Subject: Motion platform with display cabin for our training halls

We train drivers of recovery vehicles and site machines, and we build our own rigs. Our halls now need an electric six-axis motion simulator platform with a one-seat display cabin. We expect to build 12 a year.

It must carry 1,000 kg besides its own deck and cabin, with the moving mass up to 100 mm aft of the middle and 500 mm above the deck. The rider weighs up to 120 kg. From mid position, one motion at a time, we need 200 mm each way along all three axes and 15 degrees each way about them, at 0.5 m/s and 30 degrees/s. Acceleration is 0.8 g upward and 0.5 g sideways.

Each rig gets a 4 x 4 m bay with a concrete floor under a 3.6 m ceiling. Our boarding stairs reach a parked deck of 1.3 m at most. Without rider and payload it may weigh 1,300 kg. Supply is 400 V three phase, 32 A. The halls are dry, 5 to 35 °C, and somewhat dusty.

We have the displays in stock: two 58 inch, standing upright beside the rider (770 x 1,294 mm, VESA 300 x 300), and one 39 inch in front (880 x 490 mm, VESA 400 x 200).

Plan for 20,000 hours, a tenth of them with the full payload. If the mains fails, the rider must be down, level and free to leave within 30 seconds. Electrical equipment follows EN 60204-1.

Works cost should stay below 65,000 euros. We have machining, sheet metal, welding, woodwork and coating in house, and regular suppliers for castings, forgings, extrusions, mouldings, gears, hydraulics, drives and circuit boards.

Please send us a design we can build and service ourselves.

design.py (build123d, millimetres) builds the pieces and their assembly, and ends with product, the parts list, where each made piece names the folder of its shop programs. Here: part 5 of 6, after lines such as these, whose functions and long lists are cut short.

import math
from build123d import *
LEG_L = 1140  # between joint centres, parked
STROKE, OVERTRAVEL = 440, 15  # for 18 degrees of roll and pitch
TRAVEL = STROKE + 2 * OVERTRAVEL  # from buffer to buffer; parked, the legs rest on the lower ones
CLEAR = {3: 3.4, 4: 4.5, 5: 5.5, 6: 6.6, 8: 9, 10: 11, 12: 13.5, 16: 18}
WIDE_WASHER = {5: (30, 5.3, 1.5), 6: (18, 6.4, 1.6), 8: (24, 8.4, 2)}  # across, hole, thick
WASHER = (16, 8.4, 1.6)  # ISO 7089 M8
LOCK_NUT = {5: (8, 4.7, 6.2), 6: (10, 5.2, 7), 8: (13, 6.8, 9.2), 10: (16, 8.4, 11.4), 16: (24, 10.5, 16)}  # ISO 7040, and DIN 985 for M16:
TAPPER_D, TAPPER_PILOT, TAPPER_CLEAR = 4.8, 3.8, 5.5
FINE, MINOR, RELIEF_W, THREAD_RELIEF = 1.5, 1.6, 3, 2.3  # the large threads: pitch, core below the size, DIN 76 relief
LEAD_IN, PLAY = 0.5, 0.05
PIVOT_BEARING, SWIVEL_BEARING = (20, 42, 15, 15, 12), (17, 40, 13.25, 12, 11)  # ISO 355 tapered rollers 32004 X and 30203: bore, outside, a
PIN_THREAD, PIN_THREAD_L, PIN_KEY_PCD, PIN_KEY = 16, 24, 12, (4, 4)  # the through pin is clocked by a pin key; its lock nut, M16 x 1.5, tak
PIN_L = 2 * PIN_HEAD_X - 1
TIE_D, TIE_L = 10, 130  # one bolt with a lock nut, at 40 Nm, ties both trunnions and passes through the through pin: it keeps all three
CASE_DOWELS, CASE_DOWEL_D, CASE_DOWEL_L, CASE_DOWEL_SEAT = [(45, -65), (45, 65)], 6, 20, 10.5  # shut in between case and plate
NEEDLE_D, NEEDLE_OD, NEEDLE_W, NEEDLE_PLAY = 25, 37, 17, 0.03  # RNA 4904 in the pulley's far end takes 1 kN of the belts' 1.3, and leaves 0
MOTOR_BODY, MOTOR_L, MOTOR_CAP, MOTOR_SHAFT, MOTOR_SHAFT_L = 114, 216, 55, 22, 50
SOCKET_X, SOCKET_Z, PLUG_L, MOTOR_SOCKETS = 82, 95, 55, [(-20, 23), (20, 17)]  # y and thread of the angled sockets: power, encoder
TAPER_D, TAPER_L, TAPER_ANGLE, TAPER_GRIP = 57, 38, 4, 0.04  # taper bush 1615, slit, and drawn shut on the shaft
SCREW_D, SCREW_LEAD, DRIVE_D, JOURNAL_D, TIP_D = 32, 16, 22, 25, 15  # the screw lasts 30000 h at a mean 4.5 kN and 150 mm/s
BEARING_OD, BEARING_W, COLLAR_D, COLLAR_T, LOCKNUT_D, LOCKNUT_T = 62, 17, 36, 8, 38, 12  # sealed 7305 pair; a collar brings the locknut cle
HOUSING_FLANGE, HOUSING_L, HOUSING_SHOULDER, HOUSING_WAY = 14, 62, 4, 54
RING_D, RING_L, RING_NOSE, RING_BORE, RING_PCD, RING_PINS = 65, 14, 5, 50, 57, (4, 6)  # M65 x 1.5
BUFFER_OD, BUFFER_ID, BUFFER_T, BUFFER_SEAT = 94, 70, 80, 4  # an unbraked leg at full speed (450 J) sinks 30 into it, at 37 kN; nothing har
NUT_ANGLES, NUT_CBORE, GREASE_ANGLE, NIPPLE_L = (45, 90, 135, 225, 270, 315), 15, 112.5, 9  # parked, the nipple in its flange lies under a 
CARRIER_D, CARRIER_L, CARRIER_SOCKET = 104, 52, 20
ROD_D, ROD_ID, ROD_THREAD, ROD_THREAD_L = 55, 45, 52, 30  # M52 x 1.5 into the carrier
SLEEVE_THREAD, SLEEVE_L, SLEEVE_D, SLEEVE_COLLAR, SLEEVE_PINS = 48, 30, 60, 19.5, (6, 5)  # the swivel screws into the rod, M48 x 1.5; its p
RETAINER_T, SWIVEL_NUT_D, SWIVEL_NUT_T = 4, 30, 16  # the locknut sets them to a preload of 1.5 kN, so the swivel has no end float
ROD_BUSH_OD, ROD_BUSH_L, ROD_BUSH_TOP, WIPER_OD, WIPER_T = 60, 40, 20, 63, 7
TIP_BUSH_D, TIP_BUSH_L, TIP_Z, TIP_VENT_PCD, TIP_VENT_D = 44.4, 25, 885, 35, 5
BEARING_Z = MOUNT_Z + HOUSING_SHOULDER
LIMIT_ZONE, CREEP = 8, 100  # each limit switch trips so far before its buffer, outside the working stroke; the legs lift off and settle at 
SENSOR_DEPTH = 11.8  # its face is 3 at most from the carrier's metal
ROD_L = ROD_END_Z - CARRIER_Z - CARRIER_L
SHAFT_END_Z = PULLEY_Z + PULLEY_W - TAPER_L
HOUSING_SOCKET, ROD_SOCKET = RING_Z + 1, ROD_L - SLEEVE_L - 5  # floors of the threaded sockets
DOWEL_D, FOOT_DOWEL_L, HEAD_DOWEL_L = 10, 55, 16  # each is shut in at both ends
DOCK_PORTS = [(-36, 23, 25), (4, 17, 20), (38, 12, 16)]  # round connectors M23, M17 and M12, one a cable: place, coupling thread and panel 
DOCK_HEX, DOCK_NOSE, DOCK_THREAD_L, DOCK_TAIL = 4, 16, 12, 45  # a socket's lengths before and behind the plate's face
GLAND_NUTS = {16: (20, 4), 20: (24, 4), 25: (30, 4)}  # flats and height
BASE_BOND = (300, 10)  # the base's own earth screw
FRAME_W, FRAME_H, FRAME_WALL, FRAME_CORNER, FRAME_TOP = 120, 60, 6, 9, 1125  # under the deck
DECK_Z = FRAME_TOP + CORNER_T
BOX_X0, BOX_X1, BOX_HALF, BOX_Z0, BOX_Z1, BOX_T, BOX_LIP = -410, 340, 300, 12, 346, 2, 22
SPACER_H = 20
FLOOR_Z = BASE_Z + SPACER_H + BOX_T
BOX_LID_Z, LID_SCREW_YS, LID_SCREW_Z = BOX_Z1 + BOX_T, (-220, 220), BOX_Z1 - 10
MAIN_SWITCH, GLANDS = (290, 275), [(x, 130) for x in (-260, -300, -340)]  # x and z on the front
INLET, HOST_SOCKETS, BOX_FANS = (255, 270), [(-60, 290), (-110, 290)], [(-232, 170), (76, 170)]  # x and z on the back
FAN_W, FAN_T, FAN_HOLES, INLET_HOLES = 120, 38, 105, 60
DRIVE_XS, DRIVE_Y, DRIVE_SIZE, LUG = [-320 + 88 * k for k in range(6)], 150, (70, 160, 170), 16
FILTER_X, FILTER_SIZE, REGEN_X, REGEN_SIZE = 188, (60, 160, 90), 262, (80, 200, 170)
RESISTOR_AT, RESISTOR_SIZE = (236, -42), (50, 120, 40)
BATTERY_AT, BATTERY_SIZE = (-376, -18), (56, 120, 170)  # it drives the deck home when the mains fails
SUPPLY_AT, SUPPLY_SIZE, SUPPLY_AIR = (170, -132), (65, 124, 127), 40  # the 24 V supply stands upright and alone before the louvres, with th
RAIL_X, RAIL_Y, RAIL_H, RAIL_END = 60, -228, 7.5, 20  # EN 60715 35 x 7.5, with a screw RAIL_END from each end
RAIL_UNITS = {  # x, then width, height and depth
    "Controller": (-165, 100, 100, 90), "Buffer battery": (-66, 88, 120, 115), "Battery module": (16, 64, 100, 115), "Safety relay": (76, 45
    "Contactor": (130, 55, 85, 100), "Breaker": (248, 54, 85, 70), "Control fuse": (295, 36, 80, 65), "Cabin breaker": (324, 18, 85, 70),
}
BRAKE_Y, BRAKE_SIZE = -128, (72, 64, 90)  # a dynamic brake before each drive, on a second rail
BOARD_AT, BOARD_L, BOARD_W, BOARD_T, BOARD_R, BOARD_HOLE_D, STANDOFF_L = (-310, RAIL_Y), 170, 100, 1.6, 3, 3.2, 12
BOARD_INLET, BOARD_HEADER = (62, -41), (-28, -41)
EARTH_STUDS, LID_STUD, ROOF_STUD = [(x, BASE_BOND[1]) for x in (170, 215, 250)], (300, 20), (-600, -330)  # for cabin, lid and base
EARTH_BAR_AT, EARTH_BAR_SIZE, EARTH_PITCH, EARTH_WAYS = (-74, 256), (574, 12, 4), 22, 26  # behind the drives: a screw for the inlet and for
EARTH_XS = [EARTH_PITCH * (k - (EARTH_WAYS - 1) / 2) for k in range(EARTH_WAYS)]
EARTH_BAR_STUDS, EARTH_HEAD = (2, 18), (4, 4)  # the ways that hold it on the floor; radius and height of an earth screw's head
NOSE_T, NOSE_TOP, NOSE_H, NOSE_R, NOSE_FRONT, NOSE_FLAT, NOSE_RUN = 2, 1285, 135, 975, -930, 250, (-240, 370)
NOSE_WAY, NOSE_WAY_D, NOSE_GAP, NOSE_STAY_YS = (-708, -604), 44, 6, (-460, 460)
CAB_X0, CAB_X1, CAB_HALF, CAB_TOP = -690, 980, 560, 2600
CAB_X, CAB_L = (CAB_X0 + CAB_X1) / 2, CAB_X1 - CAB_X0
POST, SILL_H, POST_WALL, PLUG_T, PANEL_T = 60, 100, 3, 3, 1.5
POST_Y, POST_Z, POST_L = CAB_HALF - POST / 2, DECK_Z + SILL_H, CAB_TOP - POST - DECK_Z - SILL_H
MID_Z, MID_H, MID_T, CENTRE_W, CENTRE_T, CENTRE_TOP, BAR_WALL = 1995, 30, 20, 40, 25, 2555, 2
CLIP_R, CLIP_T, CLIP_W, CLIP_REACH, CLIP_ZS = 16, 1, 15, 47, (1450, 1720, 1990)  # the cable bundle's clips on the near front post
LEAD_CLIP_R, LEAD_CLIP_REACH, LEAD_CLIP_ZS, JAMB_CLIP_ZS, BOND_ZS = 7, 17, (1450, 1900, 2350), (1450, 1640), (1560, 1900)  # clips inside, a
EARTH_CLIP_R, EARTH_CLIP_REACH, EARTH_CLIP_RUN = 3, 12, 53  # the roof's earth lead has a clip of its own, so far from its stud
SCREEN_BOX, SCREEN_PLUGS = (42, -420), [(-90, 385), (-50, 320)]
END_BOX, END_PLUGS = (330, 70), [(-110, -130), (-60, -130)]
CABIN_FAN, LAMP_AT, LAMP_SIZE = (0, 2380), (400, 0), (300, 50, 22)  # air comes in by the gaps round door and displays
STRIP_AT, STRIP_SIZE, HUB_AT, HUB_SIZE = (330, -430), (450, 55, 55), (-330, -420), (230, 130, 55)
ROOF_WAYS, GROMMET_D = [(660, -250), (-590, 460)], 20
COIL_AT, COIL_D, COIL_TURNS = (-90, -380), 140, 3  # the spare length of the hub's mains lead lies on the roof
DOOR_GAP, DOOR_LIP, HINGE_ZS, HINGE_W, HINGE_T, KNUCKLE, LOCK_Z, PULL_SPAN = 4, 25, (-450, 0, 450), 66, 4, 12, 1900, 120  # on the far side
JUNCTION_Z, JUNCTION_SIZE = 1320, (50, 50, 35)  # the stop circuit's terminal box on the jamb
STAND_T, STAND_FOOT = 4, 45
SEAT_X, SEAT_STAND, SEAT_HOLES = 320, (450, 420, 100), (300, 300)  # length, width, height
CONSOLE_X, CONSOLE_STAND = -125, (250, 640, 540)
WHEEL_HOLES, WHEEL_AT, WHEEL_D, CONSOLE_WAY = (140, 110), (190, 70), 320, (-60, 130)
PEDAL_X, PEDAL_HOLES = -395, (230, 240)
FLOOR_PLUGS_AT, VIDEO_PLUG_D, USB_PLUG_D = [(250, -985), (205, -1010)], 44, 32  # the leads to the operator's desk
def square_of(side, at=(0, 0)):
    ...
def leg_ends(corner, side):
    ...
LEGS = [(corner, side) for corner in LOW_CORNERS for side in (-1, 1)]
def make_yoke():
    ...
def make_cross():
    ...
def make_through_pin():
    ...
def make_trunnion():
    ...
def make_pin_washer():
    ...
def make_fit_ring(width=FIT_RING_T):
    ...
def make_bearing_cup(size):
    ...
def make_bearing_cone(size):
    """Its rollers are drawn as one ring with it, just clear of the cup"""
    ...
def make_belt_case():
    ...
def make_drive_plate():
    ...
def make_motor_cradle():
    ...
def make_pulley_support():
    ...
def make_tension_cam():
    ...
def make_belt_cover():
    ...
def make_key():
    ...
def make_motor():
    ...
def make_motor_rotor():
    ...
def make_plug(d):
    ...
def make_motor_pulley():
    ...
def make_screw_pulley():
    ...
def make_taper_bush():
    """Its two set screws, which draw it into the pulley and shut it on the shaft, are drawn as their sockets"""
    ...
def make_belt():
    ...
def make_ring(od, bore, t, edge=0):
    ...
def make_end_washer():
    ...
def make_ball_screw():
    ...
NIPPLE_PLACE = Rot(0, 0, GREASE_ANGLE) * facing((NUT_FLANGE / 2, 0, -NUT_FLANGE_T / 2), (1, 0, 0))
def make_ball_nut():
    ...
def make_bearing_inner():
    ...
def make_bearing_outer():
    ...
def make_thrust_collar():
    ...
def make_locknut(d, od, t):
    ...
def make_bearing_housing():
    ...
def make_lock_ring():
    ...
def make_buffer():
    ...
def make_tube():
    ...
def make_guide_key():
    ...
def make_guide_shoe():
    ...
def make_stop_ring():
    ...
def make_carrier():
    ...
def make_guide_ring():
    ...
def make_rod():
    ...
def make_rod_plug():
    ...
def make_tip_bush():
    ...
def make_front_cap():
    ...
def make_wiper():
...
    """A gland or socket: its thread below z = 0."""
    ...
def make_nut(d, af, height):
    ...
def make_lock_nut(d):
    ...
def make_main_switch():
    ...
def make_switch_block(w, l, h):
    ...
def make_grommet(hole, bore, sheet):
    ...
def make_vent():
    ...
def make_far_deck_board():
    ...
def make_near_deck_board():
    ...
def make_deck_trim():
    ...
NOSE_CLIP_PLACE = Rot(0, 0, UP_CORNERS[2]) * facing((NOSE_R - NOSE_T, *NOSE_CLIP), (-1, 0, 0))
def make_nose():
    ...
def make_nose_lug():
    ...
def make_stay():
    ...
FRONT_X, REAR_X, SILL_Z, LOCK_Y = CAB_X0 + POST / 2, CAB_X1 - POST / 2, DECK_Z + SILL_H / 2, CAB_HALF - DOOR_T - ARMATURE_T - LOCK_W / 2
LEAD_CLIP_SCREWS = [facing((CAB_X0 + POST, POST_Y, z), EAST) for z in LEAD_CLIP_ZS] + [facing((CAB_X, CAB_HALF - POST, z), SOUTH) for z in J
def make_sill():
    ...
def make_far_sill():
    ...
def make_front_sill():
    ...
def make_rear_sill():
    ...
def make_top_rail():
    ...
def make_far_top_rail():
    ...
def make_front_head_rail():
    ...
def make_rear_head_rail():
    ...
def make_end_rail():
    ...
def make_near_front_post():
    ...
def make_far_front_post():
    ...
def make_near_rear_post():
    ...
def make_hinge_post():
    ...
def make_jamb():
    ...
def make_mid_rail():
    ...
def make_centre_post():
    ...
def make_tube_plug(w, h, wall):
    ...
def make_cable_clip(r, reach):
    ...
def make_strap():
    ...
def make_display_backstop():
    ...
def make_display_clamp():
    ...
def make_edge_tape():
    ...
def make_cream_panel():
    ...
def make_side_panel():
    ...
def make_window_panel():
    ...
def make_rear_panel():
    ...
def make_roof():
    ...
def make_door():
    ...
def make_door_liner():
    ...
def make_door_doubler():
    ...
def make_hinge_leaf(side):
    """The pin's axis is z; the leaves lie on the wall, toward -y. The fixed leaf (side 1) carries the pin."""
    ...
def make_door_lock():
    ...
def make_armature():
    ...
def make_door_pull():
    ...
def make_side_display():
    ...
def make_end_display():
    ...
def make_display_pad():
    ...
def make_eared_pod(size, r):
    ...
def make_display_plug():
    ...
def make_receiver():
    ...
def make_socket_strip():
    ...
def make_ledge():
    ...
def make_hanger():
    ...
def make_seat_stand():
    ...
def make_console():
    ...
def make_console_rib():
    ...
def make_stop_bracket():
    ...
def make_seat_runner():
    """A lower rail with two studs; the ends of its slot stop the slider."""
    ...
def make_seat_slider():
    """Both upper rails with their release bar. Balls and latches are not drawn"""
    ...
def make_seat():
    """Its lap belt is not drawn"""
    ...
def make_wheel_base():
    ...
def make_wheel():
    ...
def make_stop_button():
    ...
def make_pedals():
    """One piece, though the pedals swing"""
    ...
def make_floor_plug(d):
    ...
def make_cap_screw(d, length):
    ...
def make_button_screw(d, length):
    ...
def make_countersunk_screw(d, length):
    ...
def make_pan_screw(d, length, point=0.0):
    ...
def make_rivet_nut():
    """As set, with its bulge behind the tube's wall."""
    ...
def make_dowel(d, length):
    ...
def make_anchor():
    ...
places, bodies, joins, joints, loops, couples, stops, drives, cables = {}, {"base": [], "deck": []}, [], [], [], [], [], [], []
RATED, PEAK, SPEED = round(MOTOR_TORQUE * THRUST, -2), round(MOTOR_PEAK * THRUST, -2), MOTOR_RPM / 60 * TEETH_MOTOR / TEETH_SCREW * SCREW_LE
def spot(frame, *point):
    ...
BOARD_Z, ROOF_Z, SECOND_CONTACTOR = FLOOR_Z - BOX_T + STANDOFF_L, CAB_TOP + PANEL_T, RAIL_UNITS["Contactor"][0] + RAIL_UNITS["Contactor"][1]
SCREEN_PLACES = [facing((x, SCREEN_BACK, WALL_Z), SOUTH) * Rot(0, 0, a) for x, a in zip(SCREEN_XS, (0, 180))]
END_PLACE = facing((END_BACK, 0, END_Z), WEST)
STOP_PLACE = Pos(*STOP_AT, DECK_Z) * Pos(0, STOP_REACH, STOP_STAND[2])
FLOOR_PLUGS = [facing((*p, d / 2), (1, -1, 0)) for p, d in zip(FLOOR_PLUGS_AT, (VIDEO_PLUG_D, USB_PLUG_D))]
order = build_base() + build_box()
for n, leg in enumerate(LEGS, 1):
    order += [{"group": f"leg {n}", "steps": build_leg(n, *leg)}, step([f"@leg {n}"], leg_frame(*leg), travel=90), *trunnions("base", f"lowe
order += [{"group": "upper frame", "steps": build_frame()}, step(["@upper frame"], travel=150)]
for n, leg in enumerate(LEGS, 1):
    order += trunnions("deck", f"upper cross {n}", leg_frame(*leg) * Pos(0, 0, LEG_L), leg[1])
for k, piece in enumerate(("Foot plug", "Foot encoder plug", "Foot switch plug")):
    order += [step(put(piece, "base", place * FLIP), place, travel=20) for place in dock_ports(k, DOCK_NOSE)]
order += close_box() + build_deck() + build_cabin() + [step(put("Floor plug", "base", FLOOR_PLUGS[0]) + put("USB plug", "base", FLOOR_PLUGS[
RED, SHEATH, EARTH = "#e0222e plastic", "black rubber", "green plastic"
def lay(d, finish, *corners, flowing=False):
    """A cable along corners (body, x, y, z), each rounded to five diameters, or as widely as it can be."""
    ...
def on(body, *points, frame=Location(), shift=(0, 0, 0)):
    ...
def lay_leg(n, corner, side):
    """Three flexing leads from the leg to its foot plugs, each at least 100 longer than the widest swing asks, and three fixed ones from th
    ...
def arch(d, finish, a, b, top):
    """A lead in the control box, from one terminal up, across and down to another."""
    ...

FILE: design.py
def lay_box():
    def pole(name, y, dx=0):
        x, _, length, depth = RAIL_UNITS[name]
        return x + dx, RAIL_Y + y * (length / 2 - 10), FLOOR_Z + RAIL_H + depth - 25

    def top(x, size, y):
        return x, DRIVE_Y + y, FLOOR_Z + size[2] + 4

    def brake(x, y):
        return x, BRAKE_Y + y * (BRAKE_SIZE[1] / 2 - 10), FLOOR_Z + RAIL_H + BRAKE_SIZE[2] - 25

    def resistor(dx):
        return RESISTOR_AT[0] + dx, RESISTOR_AT[1], FLOOR_Z + RESISTOR_SIZE[2] + 4

    def supply(x, end, z):
        """From a terminal at the power supply's upper (1) or lower end, out past its front and up to z."""
        start, out = [(SUPPLY_PLACE * Pos(x, end * (SUPPLY_SIZE[1] / 2 - 10), SUPPLY_SIZE[2] + reach)).position for reach in (-25, 16)]
        return [start, out, (out.X, out.Y, z)]

    def earth_bar(k):
        return EARTH_BAR_AT[0] + EARTH_XS[k], EARTH_BAR_AT[1], FLOOR_Z + EARTH_BAR_SIZE[2] + EARTH_HEAD[1]

    power, logic, bus = "grey plastic", "blue plastic", "white plastic"
    second, roof = SECOND_CONTACTOR - RAIL_UNITS["Contactor"][0], BOX_Z1 - 14
    block = (MAIN_SWITCH[0], -BOX_HALF + BOX_T + 60, MAIN_SWITCH[1])
    lay(12, power, *on("base", (INLET[0], BOX_HALF - 25, INLET[1]), (INLET[0], 100, INLET[1]), (block[0], -100, block[2] + 15), (block[0], block[1], block[2] + 15)))
    for d, dx, end in ((12, -20, pole("Breaker", -1, 10)), (6, 22, pole("Cabin breaker", -1))):
        lay(d, power, *on("base", (block[0] + dx, end[1], block[2] - 35), (block[0] + dx, end[1], 205), (*end[:2], 170), end))
    end = pole("Buffer battery", -1, 16)
    lay(5, logic, *on("base", (block[0] - 30, end[1], block[2]), (*end[:2], block[2]), end))
    arch(12, power, pole("Breaker", 1), top(FILTER_X, FILTER_SIZE, -50), 274)
    arch(12, power, top(FILTER_X, FILTER_SIZE, 50), pole("Contactor", 1, second), 292)
    arch(8, power, pole("Contactor", -1, second), pole("Contactor", -1), 215)
    arch(12, power, pole("Contactor", 1), top(DRIVE_XS[-1] + 7, DRIVE_SIZE, -50), 315)
    for a, b in zip(DRIVE_XS, DRIVE_XS[1:]):
        for d, finish, x, y in ((12, power, 7, -50), (5, logic, 12, 0), (5, bus, 12, 50)):
            arch(d, finish, top(a + x, DRIVE_SIZE, y), top(b - x, DRIVE_SIZE, y), 295)
        arch(4, logic, brake(a + 25, -1), brake(b - 25, -1), 185)
    for x in DRIVE_XS:
        start = (x + DRIVE_SOCKETS[0][0], DRIVE_Y - DRIVE_SIZE[1] / 2 - 2, FLOOR_Z + DRIVE_SOCKETS[0][1] - 13)
        lay(8, power, *on("base", start, (*brake(start[0], 1)[:2], start[2]), brake(start[0], 1)))
    arch(4, logic, pole("Safety relay", -1, 18), brake(DRIVE_XS[-1] + 25, -1), 225)
    arch(10, power, pole("Contactor", 1, 16), top(REGEN_X + 18, REGEN_SIZE, 50), 320)
    arch(8, power, top(DRIVE_XS[-1] + 19, DRIVE_SIZE, -50), top(REGEN_X - 20, REGEN_SIZE, 0), 305)
    arch(6, power, top(REGEN_X + 18, REGEN_SIZE, -50), resistor(50), 300)
    arch(4, logic, resistor(-50), pole("Safety relay", 1, 20), 215)
    _, lid, base = [(*p, FLOOR_Z + 14) for p in EARTH_STUDS]
    end, z = earth_bar(21), INLET[1] + 15
    lay(6, EARTH, *on("base", (INLET[0] - 22, BOX_HALF - 20, z), (end[0] + 60, BOX_HALF - 20, z), (*end[:2], z), end))
    for name, d, ways, height in (("Servo drive", 6, range(0, 21, 4), 272), ("Mains filter", 6, [23], 200), ("Braking resistor", 4, [24], 260), ("Regeneration unit", 6, [25], 272)):
        size, where = LUG_UNITS[name]
        for place, k in zip(where, ways):
            arch(d, EARTH, tuple((place * earth_screw(size) * Pos(0, 0, EARTH_HEAD[1])).position), earth_bar(k), height)
    lay(4, EARTH, *on("base", *supply(22, -1, 312), (*earth_bar(22)[:2], 312), earth_bar(22)))
    lay(5, EARTH, *on("base", lid, (*lid[:2], 220), (310, -90, 190), (*LID_STUD, 200), (*LID_STUD, BOX_LID_Z - 14)), flowing=True)
    arch(4, EARTH, base, (*BASE_BOND, FLOOR_Z + 6), 130)
    arch(6, power, pole("Breaker", 1, 16), pole("Control fuse", 1, 8), 190)
    for finish, start, end in ((power, supply(-20, -1, 200), pole("Control fuse", -1)), (logic, supply(0, 1, 262), pole("Buffer battery", 1, 32))):
        lay(5, finish, *on("base", *start, (*end[:2], start[-1][2]), end))
    arch(8, power, (BATTERY_AT[0], BATTERY_AT[1] - 50, FLOOR_Z + BATTERY_SIZE[2] + 4), pole("Battery module", 1, -20), 285)
    arch(8, power, pole("Battery module", 1), top(DRIVE_XS[0] - 7, DRIVE_SIZE, -50), 308)
    arch(4, logic, pole("Buffer battery", -1, 32), pole("Battery module", -1, -20), 212)
    arch(4, logic, pole("Battery module", -1, 20), pole("Safety relay", -1, -6), 212)
    arch(5, logic, pole("Buffer battery", 1, -14), pole("Controller", 1, 35), 240)
    arch(5, logic, pole("Buffer battery", 1, 14), pole("Safety relay", 1, -14), 250)
    arch(4, logic, pole("Buffer battery", 1), top(DRIVE_XS[0] - 12, DRIVE_SIZE, 0), roof)
    arch(4, logic, pole("Safety relay", -1), pole("Contactor", -1, -18), 235)
    arch(4, logic, pole("Safety relay", -1, -12), pole("Contactor", -1, second + 18), 250)
    arch(4, logic, pole("Safety relay", 1), top(DRIVE_XS[-1] + 12, DRIVE_SIZE, 0), roof)
    arch(5, bus, pole("Controller", 1), top(DRIVE_XS[0] - 12, DRIVE_SIZE, 50), roof - 10)
    arch(4, logic, pole("Buffer battery", -1, -16), (BOARD_AT[0] + BOARD_INLET[0], BOARD_AT[1] + BOARD_INLET[1], BOARD_Z + BOARD_T), 240)
    arch(3, power, pole("Safety relay", -1, -18), (BOARD_AT[0] + BOARD_HEADER[0], BOARD_AT[1] + BOARD_HEADER[1], BOARD_Z + BOARD_T), 225)
    arch(5, bus, pole("Controller", 1, 18), pole("Safety relay", 1, -20), 265)
    for x, z in BOX_FANS:
        for dx, finish in ((-7, logic), (7, SHEATH)):
            fan, end = (x + dx, BOX_HALF - 20), pole("Buffer battery", 1, dx)
            lay(2, finish, *on("base", (*fan, z + FAN_W / 2), (*fan, roof), (*end[:2], roof), end))
    for (x, z), end, finish in zip(HOST_SOCKETS, (pole("Safety relay", 1, 14), pole("Controller", 1, -30)), (logic, bus)):
        lay(5, finish, *on("base", (x, BOX_HALF - 10, z), (x, BOX_HALF - 40, z), (x, BOX_HALF - 80, roof), (*end[:2], roof), end))
    return pole("Safety relay", -1, 9), pole("Cabin breaker", 1)


def lay_cabin(relay, breaker):
    over, (rear, front) = ROOF_Z + 20, ROOF_WAYS
    corner = (FRONT_X - CLIP_REACH, -CAB_HALF - CLIP_R - CLIP_T)
    clip = tuple((NOSE_CLIP_PLACE * Pos(-CLIP_REACH, 0, CLIP_R + CLIP_T)).position)[:2]
    falling = [(corner[0] + 85, corner[1] + 80, over + 6), (*corner, over + 6), (*corner, 2420), (*corner, 1500), (*corner, 1400), (*NOSE_WAY, 1320), (*NOSE_WAY, 1235),
               (-450, -800, 1235), (*clip, 1235), (*clip, 1140), (*clip, 1040)]
    hanging = [(-345, -850, 830), (-240, -770, 640), (-110, -690, 470), (-5, -600, 300), (-15, -510, 130), (-110, -430, 22)]
    lying = [(-270, -410, 12), (-260, -560, 12), (90, -640, 12), (215, -780, 12)]
    leads = [[(HUB_AT[0] - HUB_SIZE[0] / 2, HUB_AT[1] + y, over), (-540, HUB_AT[1] + y, over)] for y in (-35, 0)]
    for roof, plug, shift in zip(leads, FLOOR_PLUGS, (Vector(7, 0, 0), Vector(-7, 0, 0))):
        lay(13, SHEATH, *on("deck", *roof), *on("deck", *falling, shift=shift), *on("base", *hanging, *lying, shift=shift), *on("base", (0, 0, -70), (0, 0, 0), frame=plug), flowing=True)

    def into_box(gland, end):
        """A slack loop on the floor, for the deck's whole travel; then through a gland to a terminal."""
        x, z = gland
        return on("base", (-190, -420, 12), (-150, -680, 12), (x, -680, 12), (x, -520, 12), (x, -420, z), (x, -310, z), (x, -250, z), (-200, -250, 260), (*end[:2], 260), end)

    feed = [(STRIP_AT[0] - STRIP_SIZE[0] / 2, STRIP_AT[1], over), (20, STRIP_AT[1], over), (-170, -520, over + 20), (-400, -520, over + 25), (-540, -490, over - 4)]
    lay(8, SHEATH, *on("deck", *feed), *on("deck", *falling, shift=(2.5, 10.5, 0)), *on("base", *hanging, shift=(2.5, 10.5, 0)), *into_box(GLANDS[2], breaker), flowing=True)
    low, high = [(CAB_X0 - 4, -POST_Y, z) for z in BOND_ZS]
    lay(5, EARTH, *on("deck", (low[0], low[1], low[2] - 5), (low[0], corner[1] + 10, low[2] - 45)), *on("deck", *falling[3:], shift=(-4, 10, 0)), *on("base", *hanging, shift=(-4, 10, 0)),
        *into_box(GLANDS[1], (*EARTH_STUDS[0], FLOOR_Z + 14)), flowing=True)
    lay(5, EARTH, *on("deck", *[(ROOF_STUD[0], ROOF_STUD[1] - y, ROOF_Z + z) for y, z in ((0, 12), (14, 12), (30, EARTH_CLIP_R + CLIP_T), (100, EARTH_CLIP_R + CLIP_T))]), *on("deck", *falling[:3], (*corner, 2010), (*corner, 1950), shift=(-4, 10, 0)),
        *on("deck", (high[0], high[1], high[2] + 5)), flowing=True)

    def strip(k, side):
        """The last run into plug k of the socket strip, from its near (-1) or far side."""
        x, z = STRIP_AT[0] + 80 * (k - 2), ROOF_Z + STRIP_SIZE[2] + 14
        return [(x - 50, STRIP_AT[1] + side * 85, z - 8), (x, STRIP_AT[1] + side * 60, z), (x, STRIP_AT[1] + side * 19, z)]

    def hub(k, side):
        x, y = HUB_AT[0] + 40 * (k - 2), HUB_AT[1] + side * HUB_SIZE[1] / 2
        return [(x, y + side * 50, over + 25), (x, y, over + 25)]

    # Stop circuit: button and door lock to the terminal box, and eight cores with the bundle to the safety relay
    top, floor = DECK_Z + CONSOLE_STAND[2], DECK_Z + 4
    post, jamb = [tuple((LEAD_CLIP_SCREWS[k] * Pos(-LEAD_CLIP_REACH, 0, LEAD_CLIP_R + CLIP_T)).position)[:2] for k in (0, -1)]
    wall, under, above = CAB_HALF - POST - 15, JUNCTION_Z - JUNCTION_SIZE[0] / 2, JUNCTION_Z + JUNCTION_SIZE[0] / 2
    upward = [(-615, wall, floor), (-615, wall, 1270), (*post, 1360), (*post, 1420), (*post, 2400), (*post, 2440), (*front, 2520), (*front, CAB_TOP - 25),
              (*front, CAB_TOP + 5), (*front, over + 45), (-640, 300, over)]
    lay(7, SHEATH, *on("deck", (jamb[0], wall, under), (jamb[0], wall, floor), *upward, shift=(0, 2.6, 0)), *on("deck", (-640, -400, over)),
        *on("deck", *falling, shift=(0, -11, 0)), *on("base", *hanging, shift=(0, -11, 0)), *into_box(GLANDS[0], relay), flowing=True)
    (x, y, z), behind, entry = (STOP_PLACE * Pos(0, 0, -STAND_T - 45)).position, SEAT_X + SEAT_STAND[0] / 2 + 40, CAB_X + LEAD_CLIP_REACH
    lay(5, SHEATH, *on("deck", (x, y, z), (x, y, floor), (behind, y, floor), (behind, wall, floor), (entry, wall, floor), (entry, wall, under)))
    lock = (CAB_X + POST / 2 + 25, LOCK_Y, LOCK_Z - PULL_SPAN / 2 + 15)
    lay(6, SHEATH, *on("deck", (jamb[0], wall, above), (jamb[0], wall, above + 30), (*jamb, above + 70), (*jamb, 1700), (lock[0], jamb[1] - 5, 1740), (*lock[:2], 1780), lock))

    feeds = [(place * Pos(*p, 8), end) for place, pair in zip(SCREEN_PLACES, ((strip(0, -1), hub(2, -1)), (strip(4, -1), hub(4, -1)))) for p, end in zip(SCREEN_PLUGS, pair)]
    for k, (plug, end) in enumerate(feeds):
        x, y, z = plug.position
        riser, out = FRONT_X + 8 * k if k < 2 else CAB_X + CENTRE_W / 2 + 8 * k, -CAB_HALF - 10
        lay(6, SHEATH, *on("deck", (x - 16, y, z), (x - 50, y, z), (x - 110, out, z - 40), (riser, out, z - 120 if k < 2 else z - 40), (riser, out, over - 8), (riser + (10 if k < 3 else -10), -520, over - 8), *end))
    for p, end in zip(END_PLUGS, ([(-100, -290, over), *strip(1, 1)], hub(1, 1))):
        x, y, z = (END_PLACE * Pos(*p, 8)).position
        lay(6, SHEATH, *on("deck", (x, y, z + 23), (x, y, 2560), (CAB_X0 - 10, y, over - 6), (CAB_X0 + 120, y, over - 6), *end))
    coil = [(*p, ROOF_Z + 4 + 2.5 * k) for k, p in enumerate(square_of(COIL_D, COIL_AT) * COIL_TURNS)]
    lay(6, SHEATH, *on("deck", *strip(2, 1)[::-1], *coil[1:], (*coil[0][:2], over + 15), *hub(3, 1)), flowing=True)
    lamp = [(LAMP_AT[0] + LAMP_SIZE[0] / 2, LAMP_AT[1], CAB_TOP - 11), (rear[0], LAMP_AT[1], CAB_TOP - 11), (rear[0], -120, 2540)]
    fan = [(CAB_X1 - 20, CABIN_FAN[0] - FAN_W / 2, CABIN_FAN[1]), (CAB_X1 - 20, rear[1], CABIN_FAN[1]), (rear[0] + 100, rear[1], 2540)]
    for start, x, end in ((lamp, rear[0] - 2.5, strip(3, 1)[1:]), (fan, rear[0] + 2.5, hub(4, 1))):
        lay(4, SHEATH, *on("deck", *start, (x, rear[1], 2540), (x, rear[1], over + 25), *end))
    x, y = CONSOLE_X + CONSOLE_WAY[0], CONSOLE_WAY[1]
    down = [(x, 75, top + 40), (x, y, top + 40), (x, y, top - 40), (x, 305, top - 60), (x, 305, floor)]
    lay(5, SHEATH, *on("deck", *down, shift=(3, 0, 0)), *on("deck", (-260, 305, floor), (-520, 305, floor), (-560, 420, floor), *upward, shift=(0, -3.5, 0)), *on("deck", *hub(0, 1)))
    lay(5, SHEATH, *on("deck", *down, shift=(-3, 0, 0)), *on("deck", (PEDAL_X + 155, 180, floor), (PEDAL_X + 155, 0, DECK_Z + 25), (PEDAL_X + 85, 0, DECK_Z + 25)))


for n, leg in enumerate(LEGS, 1):
    lay_leg(n, *leg)
lay_cabin(*lay_box())


def pose(surge=0, sway=0, heave=0, roll=0, pitch=0, yaw=0):
    """The six strokes that put the deck there, from mid stroke."""
    low, high = leg_ends(*LEGS[0])
    rise = math.sqrt((LEG_L + TRAVEL / 2) ** 2 - LEG_L**2 + (high.Z - low.Z) ** 2) - (high.Z - low.Z)
    deck = Pos(surge, sway, high.Z + rise + heave) * Rot(roll, pitch, yaw) * Pos(0, 0, -high.Z)
    return [round(((deck * Pos(b)).position - a).length - LEG_L, 1) for a, b in (leg_ends(*leg) for leg in LEGS)]


def ride(*poses):
    """The deck creeps off its buffers into the working stroke, goes through the poses and settles again. Each move is eased, and peaks below the legs' speed."""
    parked, lowest = [0] * len(LEGS), [OVERTRAVEL] * len(LEGS)
    path, moves = [parked, lowest, *poses, lowest, parked], []
    for start, end in zip(path, path[1:]):
        seconds = math.pi / 2 * max(abs(b - a) for a, b in zip(start, end)) / (CREEP if parked in (start, end) else SPEED)
        moves.append({"move": {f"leg {n}": stroke for n, stroke in enumerate(end, 1)}, "seconds": math.ceil(10 * seconds) / 10})
    return moves


def copies(piece, shape):
    return [place * shape for place in places[piece]]


def thread(d, pitch, z0, z1, at=(0, 0), male=False):
    return {"male": male, "d": d, "pitch": pitch, "from": [*at, z0], "to": [*at, z1]}


def socket_threads(k):
    _, d, panel_thread = DOCK_PORTS[k]
    return [thread(d, 1, DOCK_NOSE, DOCK_HEX, male=True), thread(panel_thread, FINE, 0, -DOCK_THREAD_L, male=True)]


S235, S355, DC01, CRMO, MNCR, ALU = "mild steel S235", "structural steel S355", "steel DC01", "alloy steel 42CrMo4", "case-hardening steel 16MnCr5", "aluminium 6061-T6"
BLACK, GRAPHITE, BLACKED, ANODISED = "black paint", "#33322f paint", "blackened steel", "#1c1c1e anodised"
SERVO = "servo motor 400 V 3 kW, 10 Nm at 3000 rpm, 4500 rpm at most, 30 Nm and 19 A peak, with 24 V brake of 20 Nm and multi-turn encoder"
BALL_SCREW = "ball screw 32x16, rolled and hardened, ends machined; flanged nut 56 with wipers, four turns of 6 mm balls, C 45 kN, C0 80 kN"
THRUST_BEARING = "angular contact bearing 7305 B-2RS, 25x62x17, sealed and greased for life, C 26 kN, matched for a preloaded pair"
PIVOT_ROLLERS = "tapered roller bearing 32004 X, 20x42x15, C 24 kN, C0 27 kN"
SWIVEL_ROLLERS = "tapered roller bearing 30203, 17x40x13.25, C 19 kN, C0 18 kN"
SCREW_PULLEY = "hard anodised toothed pulley HTD 48-8M, 48 wide, with steel taper bush 1615, bore 22 with keyway"
FRICTION_HINGE = "torque hinge 66x60, 10 Nm of friction"
MAIN_ISOLATOR, STOP_SWITCH = "main switch 4-pole 400 V 40 A with an auxiliary pole, lockable", "emergency stop button 22 mm, two contacts, 24 V 2 A"
WHEEL_UNIT = "force-feedback steering wheel 24 V 120 W"
SEAT_RUNNERS = "pair of seat slides, 220 of travel, both latching every 10, with release bar, for a load of 2500 N a pair"
SCREW_L = TIP_Z + TIP_BUSH_L - 0.5 - SHAFT_END_Z

if __name__ == "__main__":
    assembly = Compound(children=[
        *copies("Stem", make_stem()),  # Stem
        *copies("Cross beam", make_cross_beam()),  # Cross beam
        *copies("Stem foot", make_stem_foot()),  # Stem foot
        *copies("Beam foot", make_beam_foot()),  # Beam foot
        *copies("Stem end", make_stem_end()),  # Stem end
        *copies("Beam end", make_beam_end()),  # Beam end
        *copies("Boss", make_boss()),  # Boss
        *copies("Dock plate", make_dock_plate()),  # Dock plate
        *copies("Foot block", make_foot_block()),  # Foot block
        *copies("Anchor", make_anchor()),  # Anchor
        *copies("Yoke", make_yoke()),  # Yoke
        *copies("Cross", make_cross()),  # Cross
        *copies("Trunnion", make_trunnion()),  # Trunnion
        *copies("Through pin", make_through_pin()),  # Through pin
        *copies("Pin washer", make_pin_washer()),  # Pin washer
        *copies("Pin nut", make_lock_nut(PIN_THREAD)),  # Pin nut
        *copies("Tie bolt", make_cap_screw(TIE_D, TIE_L)),  # Tie bolt
        *copies("Fit ring", make_fit_ring()),  # Fit ring
        *copies("Pivot bearing cup", make_bearing_cup(PIVOT_BEARING)),  # Pivot bearing cup
        *copies("Pivot bearing cone", make_bearing_cone(PIVOT_BEARING)),  # Pivot bearing cone
        *copies("Belt cover", make_belt_cover()),  # Belt cover
        *copies("Belt case", make_belt_case()),  # Belt case
        *copies("Drive plate", make_drive_plate()),  # Drive plate
        *copies("Motor cradle", make_motor_cradle()),  # Motor cradle
        *copies("Pulley support", make_pulley_support()),  # Pulley support
        *copies("Pulley bearing", make_ring(NEEDLE_OD, NEEDLE_D + NEEDLE_PLAY, NEEDLE_W, 0.3)),  # Pulley bearing
        *copies("Tension cam", make_tension_cam()),  # Tension cam
        *copies("Servo motor", make_motor()),  # Servo motor
        *copies("Motor rotor", make_motor_rotor()),  # Motor rotor
        *copies("Motor plug", make_plug(MOTOR_SOCKETS[0][1])),  # Motor plug
        *copies("Encoder plug", make_plug(MOTOR_SOCKETS[1][1])),  # Encoder plug
        *copies("Motor pulley", make_motor_pulley()),  # Motor pulley
        *copies("Screw pulley", make_screw_pulley()),  # Screw pulley
        *copies("Taper bush", make_taper_bush()),  # Taper bush
        *copies("Belt", make_belt()),  # Belt
        *copies("Motor key", make_key()),  # Motor key
        *copies("Screw key", make_key()),  # Screw key
        *copies("End washer", make_end_washer()),  # End washer
        *copies("Ball screw", make_ball_screw()),  # Ball screw
        *copies("Ball nut", make_ball_nut()),  # Ball nut
        *copies("Thrust bearing inner ring", make_bearing_inner()),  # Thrust bearing inner ring
        *copies("Thrust bearing outer ring", make_bearing_outer()),  # Thrust bearing outer ring
        *copies("Thrust collar", make_thrust_collar()),  # Thrust collar
        *copies("Locknut", make_locknut(JOURNAL_D, LOCKNUT_D, LOCKNUT_T)),  # Locknut
        *copies("Bearing housing", make_bearing_housing()),  # Bearing housing
        *copies("Lock ring", make_lock_ring()),  # Lock ring
        *copies("Buffer", make_buffer()),  # Buffer
        *copies("Tube", make_tube()),  # Tube
        *copies("Guide key", make_guide_key()),  # Guide key
        *copies("Carrier", make_carrier()),  # Carrier
        *copies("Guide shoe", make_guide_shoe()),  # Guide shoe
        *copies("Stop ring", make_stop_ring()),  # Stop ring
        *copies("Guide ring", make_guide_ring()),  # Guide ring
        *copies("Rod", make_rod()),  # Rod
        *copies("Rod plug", make_rod_plug()),  # Rod plug
        *copies("Tip bush", make_tip_bush()),  # Tip bush
        *copies("Front cap", make_front_cap()),  # Front cap
        *copies("Rod bush", make_ring(ROD_BUSH_OD, ROD_D, ROD_BUSH_L, LEAD_IN)),  # Rod bush
        *copies("Wiper", make_wiper()),  # Wiper
        *copies("Swivel sleeve", make_swivel_sleeve()),  # Swivel sleeve
        *copies("Swivel spindle", make_swivel_spindle()),  # Swivel spindle
        *copies("Swivel retainer", make_swivel_retainer()),  # Swivel retainer
        *copies("Swivel bearing cup", make_bearing_cup(SWIVEL_BEARING)),  # Swivel bearing cup
        *copies("Swivel bearing cone", make_bearing_cone(SWIVEL_BEARING)),  # Swivel bearing cone
        *copies("Swivel locknut", make_locknut(PIN_THREAD, SWIVEL_NUT_D, SWIVEL_NUT_T)),  # Swivel locknut
        *copies("Limit switch", make_fitting(12, SENSOR_DEPTH, 17, 4, 12, 14)),  # Limit switch
        *copies("Breather", make_fitting(10, 8, 13, 3, 11, 5)),  # Breather
        *copies("Port plug", make_fitting(12, 8, 17, 4, 12, 2)),  # Port plug
        *copies("Grease nipple", make_fitting(6, NIPPLE_L, 7, 3, 6, 1)),  # Grease nipple
        *copies("Switch splitter", make_splitter()),  # Switch splitter
        *copies("Motor guard", make_motor_guard()),  # Motor guard
        *copies("Guard lid", make_guard_lid()),  # Guard lid
        *copies("Frame side", make_frame_side()),  # Frame side
        *copies("Long joist", make_long_joist()),  # Long joist
        *copies("Short joist", make_short_joist()),  # Short joist
        *copies("Girder", make_girder()),  # Girder
        *copies("Corner plate", make_corner_plate()),  # Corner plate
        *copies("Head block", make_head_block()),  # Head block
        *copies("Girder plug", make_tube_plug(FRAME_W, FRAME_H, FRAME_WALL)),  # Girder plug
        *copies("Box body", make_box_body()),  # Box body
        *copies("Box back", make_box_back()),  # Box back
        *copies("Box floor", make_box_floor()),  # Box floor
        *copies("Box lid", make_box_lid()),  # Box lid
        *copies("Spacer", make_ring(16, CLEAR[6], SPACER_H)),  # Spacer
        *copies("Servo drive", make_servo_drive()),  # Servo drive
        *copies("Mains filter", make_lug_unit(FILTER_SIZE)),  # Mains filter
        *copies("Regeneration unit", make_lug_unit(REGEN_SIZE, 6)),  # Regeneration unit
        *copies("Dynamic brake", make_dynamic_brake()),  # Dynamic brake
        *copies("Braking resistor", make_lug_unit(RESISTOR_SIZE, 3)),  # Braking resistor
        *copies("Return battery", make_lug_unit(BATTERY_SIZE, earthed=False)),  # Return battery
        *copies("Earth bar", make_earth_bar()),  # Earth bar
        *copies("Supply bracket", make_supply_bracket()),  # Supply bracket
        *copies("DIN rail", make_din_rail("DIN rail")),  # DIN rail
        *copies("Brake rail", make_din_rail("Brake rail")),  # Brake rail
        *copies("Supply rail", make_din_rail("Supply rail")),  # Supply rail
        *copies("Controller", make_rail_unit("Controller")),  # Controller
        *copies("Buffer battery", make_rail_unit("Buffer battery")),  # Buffer battery
        *copies("Battery module", make_rail_unit("Battery module")),  # Battery module
        *copies("Power supply", rail_unit(*SUPPLY_SIZE)),  # Power supply
        *copies("Safety relay", make_rail_unit("Safety relay")),  # Safety relay
        *copies("Contactor", make_rail_unit("Contactor")),  # Contactor
        *copies("Breaker", make_rail_unit("Breaker")),  # Breaker
        *copies("Control fuse", make_rail_unit("Control fuse")),  # Control fuse
        *copies("Cabin breaker", make_rail_unit("Cabin breaker")),  # Cabin breaker
        *copies("Switch board", make_board()),  # Switch board
        *copies("Standoff", make_ring(4.2, 3, STANDOFF_L)),  # Standoff
        *copies("Earth stud", make_stud(6, 16)),  # Earth stud
        *copies("Earth tag", make_ring(10, 5.3, 1)),  # Earth tag
        *copies("Screw M3x6", make_pan_screw(3, 6)),  # Screw M3x6
        *copies("Fan", make_fan()),  # Fan
        *copies("Mains inlet", make_inlet()),  # Mains inlet
        *copies("Panel socket", make_bulkhead(16, 16, 0)),  # Panel socket
        *copies("Cable gland", make_bulkhead(16, 22, 8.5)),  # Cable gland
        *copies("Gland nut", make_nut(16, *GLAND_NUTS[16])),  # Gland nut
        *copies("Gland nut M20", make_nut(20, *GLAND_NUTS[20])),  # Gland nut M20
        *copies("Gland nut M25", make_nut(25, *GLAND_NUTS[25])),  # Gland nut M25
        *copies("Main switch", make_main_switch()),  # Main switch
        *copies("Main switch block", make_switch_block(60, 70, 60)),  # Main switch block
        *copies("Vent", make_vent()),  # Vent
        *copies("Far deck board", make_far_deck_board()),  # Far deck board
        *copies("Near deck board", make_near_deck_board()),  # Near deck board
        *copies("Deck trim", make_deck_trim()),  # Deck trim
        *copies("Nose", make_nose()),  # Nose
        *copies("Nose lug", make_nose_lug()),  # Nose lug
        *copies("Stay", make_stay()),  # Stay
        *copies("Nose grommet", make_grommet(NOSE_WAY_D, 36, NOSE_T)),  # Nose grommet
        *copies("Roof grommet", make_grommet(GROMMET_D, 14, PANEL_T)),  # Roof grommet
        *copies("Console grommet", make_grommet(GROMMET_D, 14, STAND_T)),  # Console grommet
        *copies("Sill", make_sill()),  # Sill
        *copies("Far sill", make_far_sill()),  # Far sill
        *copies("Front sill", make_front_sill()),  # Front sill
        *copies("Rear sill", make_rear_sill()),  # Rear sill
        *copies("Top rail", make_top_rail()),  # Top rail
        *copies("Far top rail", make_far_top_rail()),  # Far top rail
        *copies("Front head rail", make_front_head_rail()),  # Front head rail
        *copies("Rear head rail", make_rear_head_rail()),  # Rear head rail
        *copies("End rail", make_end_rail()),  # End rail
        *copies("Near front post", make_near_front_post()),  # Near front post
        *copies("Far front post", make_far_front_post()),  # Far front post
        *copies("Near rear post", make_near_rear_post()),  # Near rear post
        *copies("Hinge post", make_hinge_post()),  # Hinge post
        *copies("Jamb", make_jamb()),  # Jamb

        *copies("Mid rail", make_mid_rail()),  # Mid rail
        *copies("Centre post", make_centre_post()),  # Centre post
        *copies("Strap", make_strap()),  # Strap
        *copies("Display backstop", make_display_backstop()),  # Display backstop
        *copies("Display clamp", make_display_clamp()),  # Display clamp
        *copies("Edge tape", make_edge_tape()),  # Edge tape
        *copies("Sill plug", make_tube_plug(POST, SILL_H, POST_WALL)),  # Sill plug
        *copies("Rail plug", make_tube_plug(POST, POST, POST_WALL)),  # Rail plug
        *copies("Cream panel", make_cream_panel()),  # Cream panel
        *copies("Window panel", make_window_panel()),  # Window panel
        *copies("Rear panel", make_rear_panel()),  # Rear panel
        *copies("Side panel", make_side_panel()),  # Side panel
        *copies("Roof", make_roof()),  # Roof
        *copies("Door", make_door()),  # Door
        *copies("Door liner", make_door_liner()),  # Door liner
        *copies("Door doubler", make_door_doubler()),  # Door doubler
        *copies("Ledge", make_ledge()),  # Ledge
        *copies("Hanger", make_hanger()),  # Hanger
        *copies("Hinge frame leaf", make_hinge_leaf(1)),  # Hinge frame leaf
        *copies("Hinge door leaf", make_hinge_leaf(-1)),  # Hinge door leaf
        *copies("Door lock", make_door_lock()),  # Door lock
        *copies("Armature", make_armature()),  # Armature
        *copies("Door pull", make_door_pull()),  # Door pull
        *copies("Side display", make_side_display()),  # Side display
        *copies("End display", make_end_display()),  # End display
        *copies("Display pad", make_display_pad()),  # Display pad
        *copies("Display plug", make_display_plug()),  # Display plug
        *copies("Display receiver", make_receiver()),  # Display receiver
        *copies("Socket strip", make_socket_strip()),  # Socket strip
        *copies("Video hub", make_eared_pod(HUB_SIZE, 6)),  # Video hub
        *copies("Lamp", make_eared_pod(LAMP_SIZE, 6)),  # Lamp
        *copies("Seat stand", make_seat_stand()),  # Seat stand
        *copies("Seat runner", make_seat_runner()),  # Seat runner
        *copies("Seat slider", make_seat_slider()),  # Seat slider
        *copies("Console", make_console()),  # Console
        *copies("Console rib", make_console_rib()),  # Console rib
        *copies("Stop bracket", make_stop_bracket()),  # Stop bracket
        *copies("Seat", make_seat()),  # Seat
        *copies("Wheel base", make_wheel_base()),  # Wheel base
        *copies("Steering wheel", make_wheel()),  # Steering wheel
        *copies("Pedals", make_pedals()),  # Pedals
        *copies("Stop button", make_stop_button()),  # Stop button
        *copies("Stop contact block", make_switch_block(40, 32, 45)),  # Stop contact block
        *copies("Terminal box", make_eared_pod(JUNCTION_SIZE, 4)),  # Terminal box
        *copies("Floor plug", make_floor_plug(VIDEO_PLUG_D)),  # Floor plug
        *copies("USB plug", make_floor_plug(USB_PLUG_D)),  # USB plug
        *copies("Screw M6x20", make_cap_screw(6, 20)),  # Screw M6x20
        *copies("Screw M6x30", make_cap_screw(6, 30)),  # Screw M6x30
        *copies("Screw M6x45", make_cap_screw(6, 45)),  # Screw M6x45
        *copies("Screw M10x16", make_cap_screw(10, 16)),  # Screw M10x16
        *copies("Button screw M6x12", make_button_screw(6, 12)),  # Button screw M6x12
        *copies("Button screw M6x16", make_button_screw(6, 16)),  # Button screw M6x16
        *copies("Button screw M6x35", make_button_screw(6, 35)),  # Button screw M6x35
        *copies("Button screw M8x16", make_button_screw(8, 16)),  # Button screw M8x16
        *copies("Button screw M8x25", make_button_screw(8, 25)),  # Button screw M8x25
        *copies("Wide washer M5", make_ring(*WIDE_WASHER[5])),  # Wide washer M5
        *copies("Wide washer M6", make_ring(*WIDE_WASHER[6])),  # Wide washer M6
        *copies("Wide washer M8", make_ring(*WIDE_WASHER[8])),  # Wide washer M8
        *copies("Foot socket", make_foot_socket(0)),  # Foot socket
        *copies("Foot encoder socket", make_foot_socket(1)),  # Foot encoder socket
        *copies("Foot switch socket", make_foot_socket(2)),  # Foot switch socket
        *copies("Foot plug", make_plug(DOCK_PORTS[0][1])),  # Foot plug
        *copies("Foot encoder plug", make_plug(DOCK_PORTS[1][1])),  # Foot encoder plug
        *copies("Foot switch plug", make_plug(DOCK_PORTS[2][1])),  # Foot switch plug
        *copies("Cable entry", make_cable_entry()),  # Cable entry
        *copies("Edge guard", make_edge_guard()),  # Edge guard
        *copies("Rivet nut", make_rivet_nut()),  # Rivet nut
        *copies("Lead clip", make_cable_clip(LEAD_CLIP_R, LEAD_CLIP_REACH)),  # Lead clip
        *copies("Cable clip", make_cable_clip(CLIP_R, CLIP_REACH)),  # Cable clip
        *copies("Earth clip", make_cable_clip(EARTH_CLIP_R, EARTH_CLIP_REACH)),  # Earth clip
        *copies("Deck screw", make_countersunk_screw(6, 25)),  # Deck screw
        *copies("Tapping screw", make_pan_screw(TAPPER_D, 13, 3.8)),  # Tapping screw
        *copies("Button screw M5x8", make_button_screw(5, 8)),  # Button screw M5x8
        *copies("Button screw M5x12", make_button_screw(5, 12)),  # Button screw M5x12
        *copies("Button screw M5x16", make_button_screw(5, 16)),  # Button screw M5x16
        *copies("Button screw M5x20", make_button_screw(5, 20)),  # Button screw M5x20
        *copies("Button screw M5x30", make_button_screw(5, 30)),  # Button screw M5x30
        *copies("Button screw M5x35", make_button_screw(5, 35)),  # Button screw M5x35
        *copies("Washer M8", make_ring(*WASHER)),  # Washer M8
        *copies("Nut M5", make_lock_nut(5)),  # Nut M5
        *copies("Nut M6", make_lock_nut(6)),  # Nut M6
        *copies("Nut M8", make_lock_nut(8)),  # Nut M8
        *copies("Nut M10", make_lock_nut(10)),  # Nut M10
        *copies("Yoke screw", make_cap_screw(10, 25)),  # Yoke screw
        *copies("Screw M5x25", make_cap_screw(5, 25)),  # Screw M5x25
        *copies("Screw M6x16", make_cap_screw(6, 16)),  # Screw M6x16
        *copies("Screw M6x35", make_cap_screw(6, 35)),  # Screw M6x35
        *copies("Screw M6x40", make_cap_screw(6, 40)),  # Screw M6x40
        *copies("Screw M8x30", make_cap_screw(8, 30)),  # Screw M8x30
        *copies("Screw M8x35", make_cap_screw(8, 35)),  # Screw M8x35
        *copies("Screw M8x45", make_cap_screw(8, 45)),  # Screw M8x45
        *copies("Screw M8x60", make_cap_screw(8, 60)),  # Screw M8x60
        *copies("Screw M8x90", make_cap_screw(8, 90)),  # Screw M8x90
        *copies("Screw M12x35", make_cap_screw(12, 35)),  # Screw M12x35
        *copies("Screw M16x50", make_cap_screw(16, 50)),  # Screw M16x50
        *copies("Key screw", make_countersunk_screw(5, 20)),  # Key screw
        *copies("Button screw M5x10", make_button_screw(5, 10)),  # Button screw M5x10
        *copies("Short tapping screw", make_pan_screw(TAPPER_D, 9.5, 3.8)),  # Short tapping screw
        *copies("Case dowel", make_dowel(CASE_DOWEL_D, CASE_DOWEL_L)),  # Case dowel
        *copies("Foot dowel", make_dowel(DOWEL_D, FOOT_DOWEL_L)),  # Foot dowel
        *copies("Head dowel", make_dowel(DOWEL_D, HEAD_DOWEL_L)),  # Head dowel
    ])

    product = {
        "name": "Six-axis motion simulator",
        "yearly": 12,
        "pieces": {
            "Stem": {"folder": "stem", "material": S235, "finish": BLACK},
            "Cross beam": {"folder": "cross_beam", "material": S235, "finish": BLACK},
            "Stem foot": {"folder": "stem_foot", "material": S235, "finish": BLACK},
            "Beam foot": {"folder": "beam_foot", "material": S235, "finish": BLACK},
            "Stem end": {"folder": "stem_end", "material": S235, "finish": BLACK},
            "Beam end": {"folder": "beam_end", "material": S235, "finish": BLACK},
            "Boss": {"folder": "boss", "material": S235, "finish": BLACK},
            "Dock plate": {"folder": "dock_plate", "material": S235, "finish": BLACK},
            "Foot block": {"folder": "foot_block", "material": S355, "finish": BLACK},
            "Anchor": {"bought": "wedge anchor M16 x 125 with nut and washer", "finish": "zinc steel", "material": "steel", "grams": 100},
            "Yoke": {"folder": "yoke", "material": S355, "finish": BLACKED},
            "Cross": {"folder": "cross", "material": CRMO, "finish": BLACKED},
            "Trunnion": {"folder": "trunnion", "material": CRMO, "finish": "zinc steel"},
            "Through pin": {"folder": "through_pin", "material": CRMO, "finish": "zinc steel", "threads": [thread(PIN_THREAD, FINE, -PIN_L - RELIEF_W, -PIN_L - PIN_THREAD_L, male=True)]},
            "Pin washer": {"folder": "pin_washer", "material": S355, "finish": "zinc steel"},
            "Pin nut": {"bought": "lock nut DIN 985 M16x1.5", "finish": "zinc steel", "material": "steel", "grams": 34, "threads": [thread(PIN_THREAD, FINE, 0, LOCK_NUT[PIN_THREAD][2])]},
            "Tie bolt": {"bought": "ISO4762 M10x130"},
            "Fit ring": {"folder": "fit_ring", "material": CRMO, "finish": BLACKED},
            "Pivot bearing cup": {"bought": PIVOT_ROLLERS, "finish": "steel", "material": "bearing steel 100Cr6", "grams": 35},
            "Pivot bearing cone": {"bought": PIVOT_ROLLERS, "finish": "steel", "material": "bearing steel 100Cr6", "grams": 64},
            "Belt cover": {"folder": "belt_cover", "material": DC01, "finish": BLACK},
            "Belt case": {"folder": "belt_case", "material": ALU, "finish": ANODISED},
            "Drive plate": {"folder": "drive_plate", "material": ALU, "finish": ANODISED},
            "Motor cradle": {"folder": "motor_cradle", "material": ALU, "finish": ANODISED},
            "Pulley support": {"folder": "pulley_support", "material": MNCR, "finish": BLACKED},
            "Pulley bearing": {"bought": "needle roller bearing RNA 4904-2RS, 25x37x17, without inner ring, sealed, C 17 kN", "finish": "steel", "material": "bearing steel 100Cr6", "grams": 56},
            "Tension cam": {"folder": "tension_cam", "material": S235, "finish": BLACKED},
            "Servo motor": {"bought": SERVO, "finish": "dark grey paint", "material": "aluminium", "grams": 10500, "threads": [thread(d, 1, SOCKET_Z, SOCKET_Z - 12, (SOCKET_X, y), True) for y, d in MOTOR_SOCKETS]},
            "Motor rotor": {"bought": SERVO, "finish": "steel", "material": "steel", "grams": 3500, "threads": [thread(6, 1, -MOTOR_SHAFT_L, 16 - MOTOR_SHAFT_L)]},
            "Motor plug": {"bought": "keyed M23 servo plug, 630 V 30 A", "finish": "nickel", "material": "zinc", "grams": 110, "threads": [thread(23, 1, 10, 0)]},
            "Encoder plug": {"bought": "keyed M17 signal plug, 12 poles", "finish": "nickel", "material": "zinc", "grams": 60, "threads": [thread(17, 1, 10, 0)]},
            "Motor pulley": {"bought": "toothed pulley HTD 24-8M, 44 between its flanges, bore 22 H7 with keyway, and a bearing seat 37 N7", "finish": "blackened steel", "material": "steel", "grams": 880},
            "Screw pulley": {"bought": SCREW_PULLEY, "finish": "aluminium", "material": "aluminium", "grams": 1080},
            "Taper bush": {"bought": SCREW_PULLEY, "finish": "blackened steel", "material": "steel", "grams": 560},
            "Belt": {"bought": "high-power toothed belt HTD 600-8M-20, aramid cords, 1200 N working pull, one of a matched pair", "finish": "black rubber", "material": "rubber CR", "grams": 65},
            "Motor key": {"bought": "parallel key DIN 6885 A 6x6x32", "finish": "steel", "material": "steel C45", "grams": 9},
            "Screw key": {"bought": "parallel key DIN 6885 A 6x6x32", "finish": "steel", "material": "steel C45", "grams": 9},
            "End washer": {"folder": "end_washer", "material": S235, "finish": BLACKED},
            "Ball screw": {"bought": BALL_SCREW, "finish": "steel", "material": "bearing steel 100Cr6", "grams": 4000, "threads": [thread(JOURNAL_D, FINE, TAPER_L, BEARING_Z - COLLAR_T / 2 - SHAFT_END_Z, male=True), thread(6, 1, SCREW_L, SCREW_L - 16)]},
            "Ball nut": {"bought": BALL_SCREW, "finish": "steel", "material": "bearing steel 100Cr6", "grams": 1200, "threads": [{"male": False, "d": 6, "pitch": 1, "from": spot(NIPPLE_PLACE, 0, 0, 0), "to": spot(NIPPLE_PLACE, 0, 0, -NIPPLE_L - 2)}]},
            "Thrust bearing inner ring": {"bought": THRUST_BEARING, "finish": "steel", "material": "bearing steel 100Cr6", "grams": 70},
            "Thrust bearing outer ring": {"bought": THRUST_BEARING, "finish": "steel", "material": "bearing steel 100Cr6", "grams": 160},
            "Thrust collar": {"folder": "thrust_collar", "material": CRMO, "finish": BLACKED},
            "Locknut": {"bought": "precision locknut M25x1.5 with two radial locking screws", "finish": "blackened steel", "material": "steel", "grams": 55, "threads": [thread(JOURNAL_D, FINE, 0, LOCKNUT_T)]},
            "Bearing housing": {"folder": "bearing_housing", "material": ALU, "finish": ANODISED, "threads": [thread(RING_D, FINE, HOUSING_L + BUFFER_SEAT, HOUSING_SOCKET + RELIEF_W)]},
            "Lock ring": {"folder": "lock_ring", "material": "steel C45", "finish": BLACKED, "threads": [thread(RING_D, FINE, RING_NOSE + RING_L, RING_NOSE, male=True)]},
            "Buffer": {"bought": "polyurethane buffer sleeve 94x70x80, 90 Shore A, 640 J and 40 kN at 32 of travel", "finish": "yellow plastic", "material": "TPU", "grams": 300},
            "Tube": {"folder": "tube", "material": ALU, "finish": "white paint", "inside": "#4b4a45 hard anodised"},
            "Guide key": {"folder": "guide_key", "material": "brass C360", "finish": "brass"},
            "Carrier": {"folder": "carrier", "material": ALU, "finish": "aluminium", "threads": [thread(ROD_THREAD, FINE, CARRIER_L, CARRIER_SOCKET)]},
            "Guide shoe": {"folder": "guide_shoe", "material": "acetal (POM)", "finish": "white plastic"},
            "Stop ring": {"folder": "stop_ring", "material": S355, "finish": BLACKED},
            "Guide ring": {"bought": "guide ring 105.6x100.6x15, split, polymer-filled PTFE without metal or glass, for hard anodised bores", "finish": "brown plastic", "material": "PTFE", "grams": 23},
            "Rod": {"folder": "rod", "material": S355, "finish": "chrome", "threads": [thread(ROD_THREAD, FINE, -RELIEF_W, -ROD_THREAD_L, male=True), thread(SLEEVE_THREAD, FINE, ROD_L, ROD_SOCKET + RELIEF_W)]},
            "Rod plug": {"bought": "end cover VK 45x7, rubber-coated steel cup for a bore of 45", "finish": "black rubber", "material": "rubber NBR", "grams": 15},
            "Tip bush": {"folder": "tip_bush", "material": "acetal (POM)", "finish": "white plastic"},
            "Front cap": {"folder": "front_cap", "material": ALU, "finish": ANODISED},
            "Rod bush": {"bought": "plain bush ISO 3547 55x60x40, PTFE-lined bronze", "finish": "bronze", "material": "phosphor bronze", "grams": 145},
            "Wiper": {"bought": "rod wiper 55x63x7/10, metal cased", "finish": "black rubber", "material": "rubber NBR", "grams": 18},
            "Swivel sleeve": {"folder": "swivel_sleeve", "material": "steel C45", "finish": BLACKED, "threads": [thread(SLEEVE_THREAD, FINE, -RELIEF_W, -SLEEVE_L, male=True)]},
            "Swivel spindle": {"folder": "swivel_spindle", "material": CRMO, "finish": BLACKED},
            "Swivel retainer": {"folder": "swivel_retainer", "material": "steel C45", "finish": BLACKED},
            "Swivel bearing cup": {"bought": SWIVEL_ROLLERS, "finish": "steel", "material": "bearing steel 100Cr6", "grams": 28},
            "Swivel bearing cone": {"bought": SWIVEL_ROLLERS, "finish": "steel", "material": "bearing steel 100Cr6", "grams": 51},
            "Swivel locknut": {"bought": "precision locknut M16x1.5 with two radial locking screws", "finish": "blackened steel", "material": "steel", "grams": 56, "threads": [thread(PIN_THREAD, FINE, 0, SWIVEL_NUT_T)]},
            "Limit switch": {"bought": "inductive limit switch M12x1 with lock nut, 4 mm on all metals, 24 V PNP normally closed", "finish": "nickel", "material": "brass", "grams": 25, "threads": [thread(12, 1, 0, -SENSOR_DEPTH, male=True)]},
            "Breather": {"bought": "sintered breather M10", "finish": "bronze", "material": "brass", "grams": 9, "threads": [thread(10, 1.5, 0, -8, male=True)]},
            "Port plug": {"bought": "screw plug M12x1", "finish": "zinc steel", "material": "steel", "grams": 16, "threads": [thread(12, 1, 0, -8, male=True)]},
            "Grease nipple": {"bought": "funnel grease nipple DIN 3405 M6", "finish": "zinc steel", "material": "steel", "grams": 3, "threads": [thread(6, 1, 0, -9, male=True)]},
            "Switch splitter": {"bought": "two-way sensor splitter M8 to M12, 24 V 2 A", "finish": "black plastic", "material": "PA6", "grams": 30},
            "Motor guard": {"folder": "motor_guard", "material": DC01, "finish": BLACK},
            "Guard lid": {"folder": "guard_lid", "material": DC01, "finish": "white paint"},
            "Frame side": {"folder": "frame_side", "material": S235, "finish": BLACK},
            "Long joist": {"folder": "long_joist", "material": S235, "finish": BLACK},
            "Short joist": {"folder": "short_joist", "material": S235, "finish": BLACK},
            "Girder": {"folder": "girder", "material": S235, "finish": BLACK},
            "Corner plate": {"folder": "corner_plate", "material": S355, "finish": BLACK},
            "Head block": {"folder": "head_block", "material": S355, "finish": BLACK},
            "Girder plug": {"bought": "ribbed tube plug 120x60", "finish": "black plastic", "material": "HDPE", "grams": 26},
            "Box body": {"folder": "box_body", "material": DC01, "finish": BLACK},
            "Box back": {"folder": "box_back", "material": DC01, "finish": BLACK},
            "Box floor": {"folder": "box_floor", "material": DC01, "finish": BLACK},
            "Box lid": {"folder": "box_lid", "material": DC01, "finish": BLACK},
            "Spacer": {"bought": "spacer sleeve 16x6.6x20", "finish": "zinc steel", "material": "steel", "grams": 26},
            "Servo drive": {"bought": "servo drive 400 V 3 kW, 8 A and 24 A peak, with 24 V brake output, safe torque off, safely limited speed, evacuation running from 48 V and EtherCAT", "finish": "grey plastic", "material": "aluminium", "grams": 2700},
            "Mains filter": {"bought": "three-phase mains filter 480 V 36 A", "finish": "aluminium", "material": "aluminium", "grams": 1500},
            "Regeneration unit": {"bought": "line regeneration unit 400 V 5 kW, 15 kW peak, with choke and 35 A brake chopper", "finish": "grey plastic", "material": "aluminium", "grams": 4800},
            "Dynamic brake": {"bought": "dynamic brake relay: three normally closed poles 400 V 25 A, mirror contact, coil 24 V, with three 10 ohm resistors of 1 kJ each", "finish": "grey plastic", "material": "PC-ABS V0", "grams": 520},
            "Braking resistor": {"bought": "braking resistor 22 ohm 300 W, 5 kJ a pulse, in aluminium case, with thermal cut-out", "finish": "aluminium", "material": "aluminium", "grams": 560},
            "Return battery": {"bought": "LiFePO4 battery 48 V 2.5 Ah, 25 A, in an insulating case, with protection circuit and thermistor", "finish": "black plastic", "material": "PC-ABS V0", "grams": 1600},
            "Earth bar": {"bought": "earth bar 12x4, tinned copper, 574 long, with 24 M5 terminal screws and toothed washers", "finish": "nickel", "material": "copper", "grams": 290},
            "Supply bracket": {"folder": "supply_bracket", "material": DC01, "finish": "zinc steel"},
            "DIN rail": {"bought": "top-hat rail EN 60715 35x7.5, 550 long", "finish": "zinc steel", "material": "steel", "grams": 185},
            "Brake rail": {"bought": "top-hat rail EN 60715 35x7.5, 510 long", "finish": "zinc steel", "material": "steel", "grams": 170},
            "Supply rail": {"bought": "top-hat rail EN 60715 35x7.5, 76 long", "finish": "zinc steel", "material": "steel", "grams": 25},
            "Controller": {"bought": "real-time motion controller 24 V with EtherCAT and 16 inputs", "finish": "grey plastic", "material": "PC-ABS V0", "grams": 650},
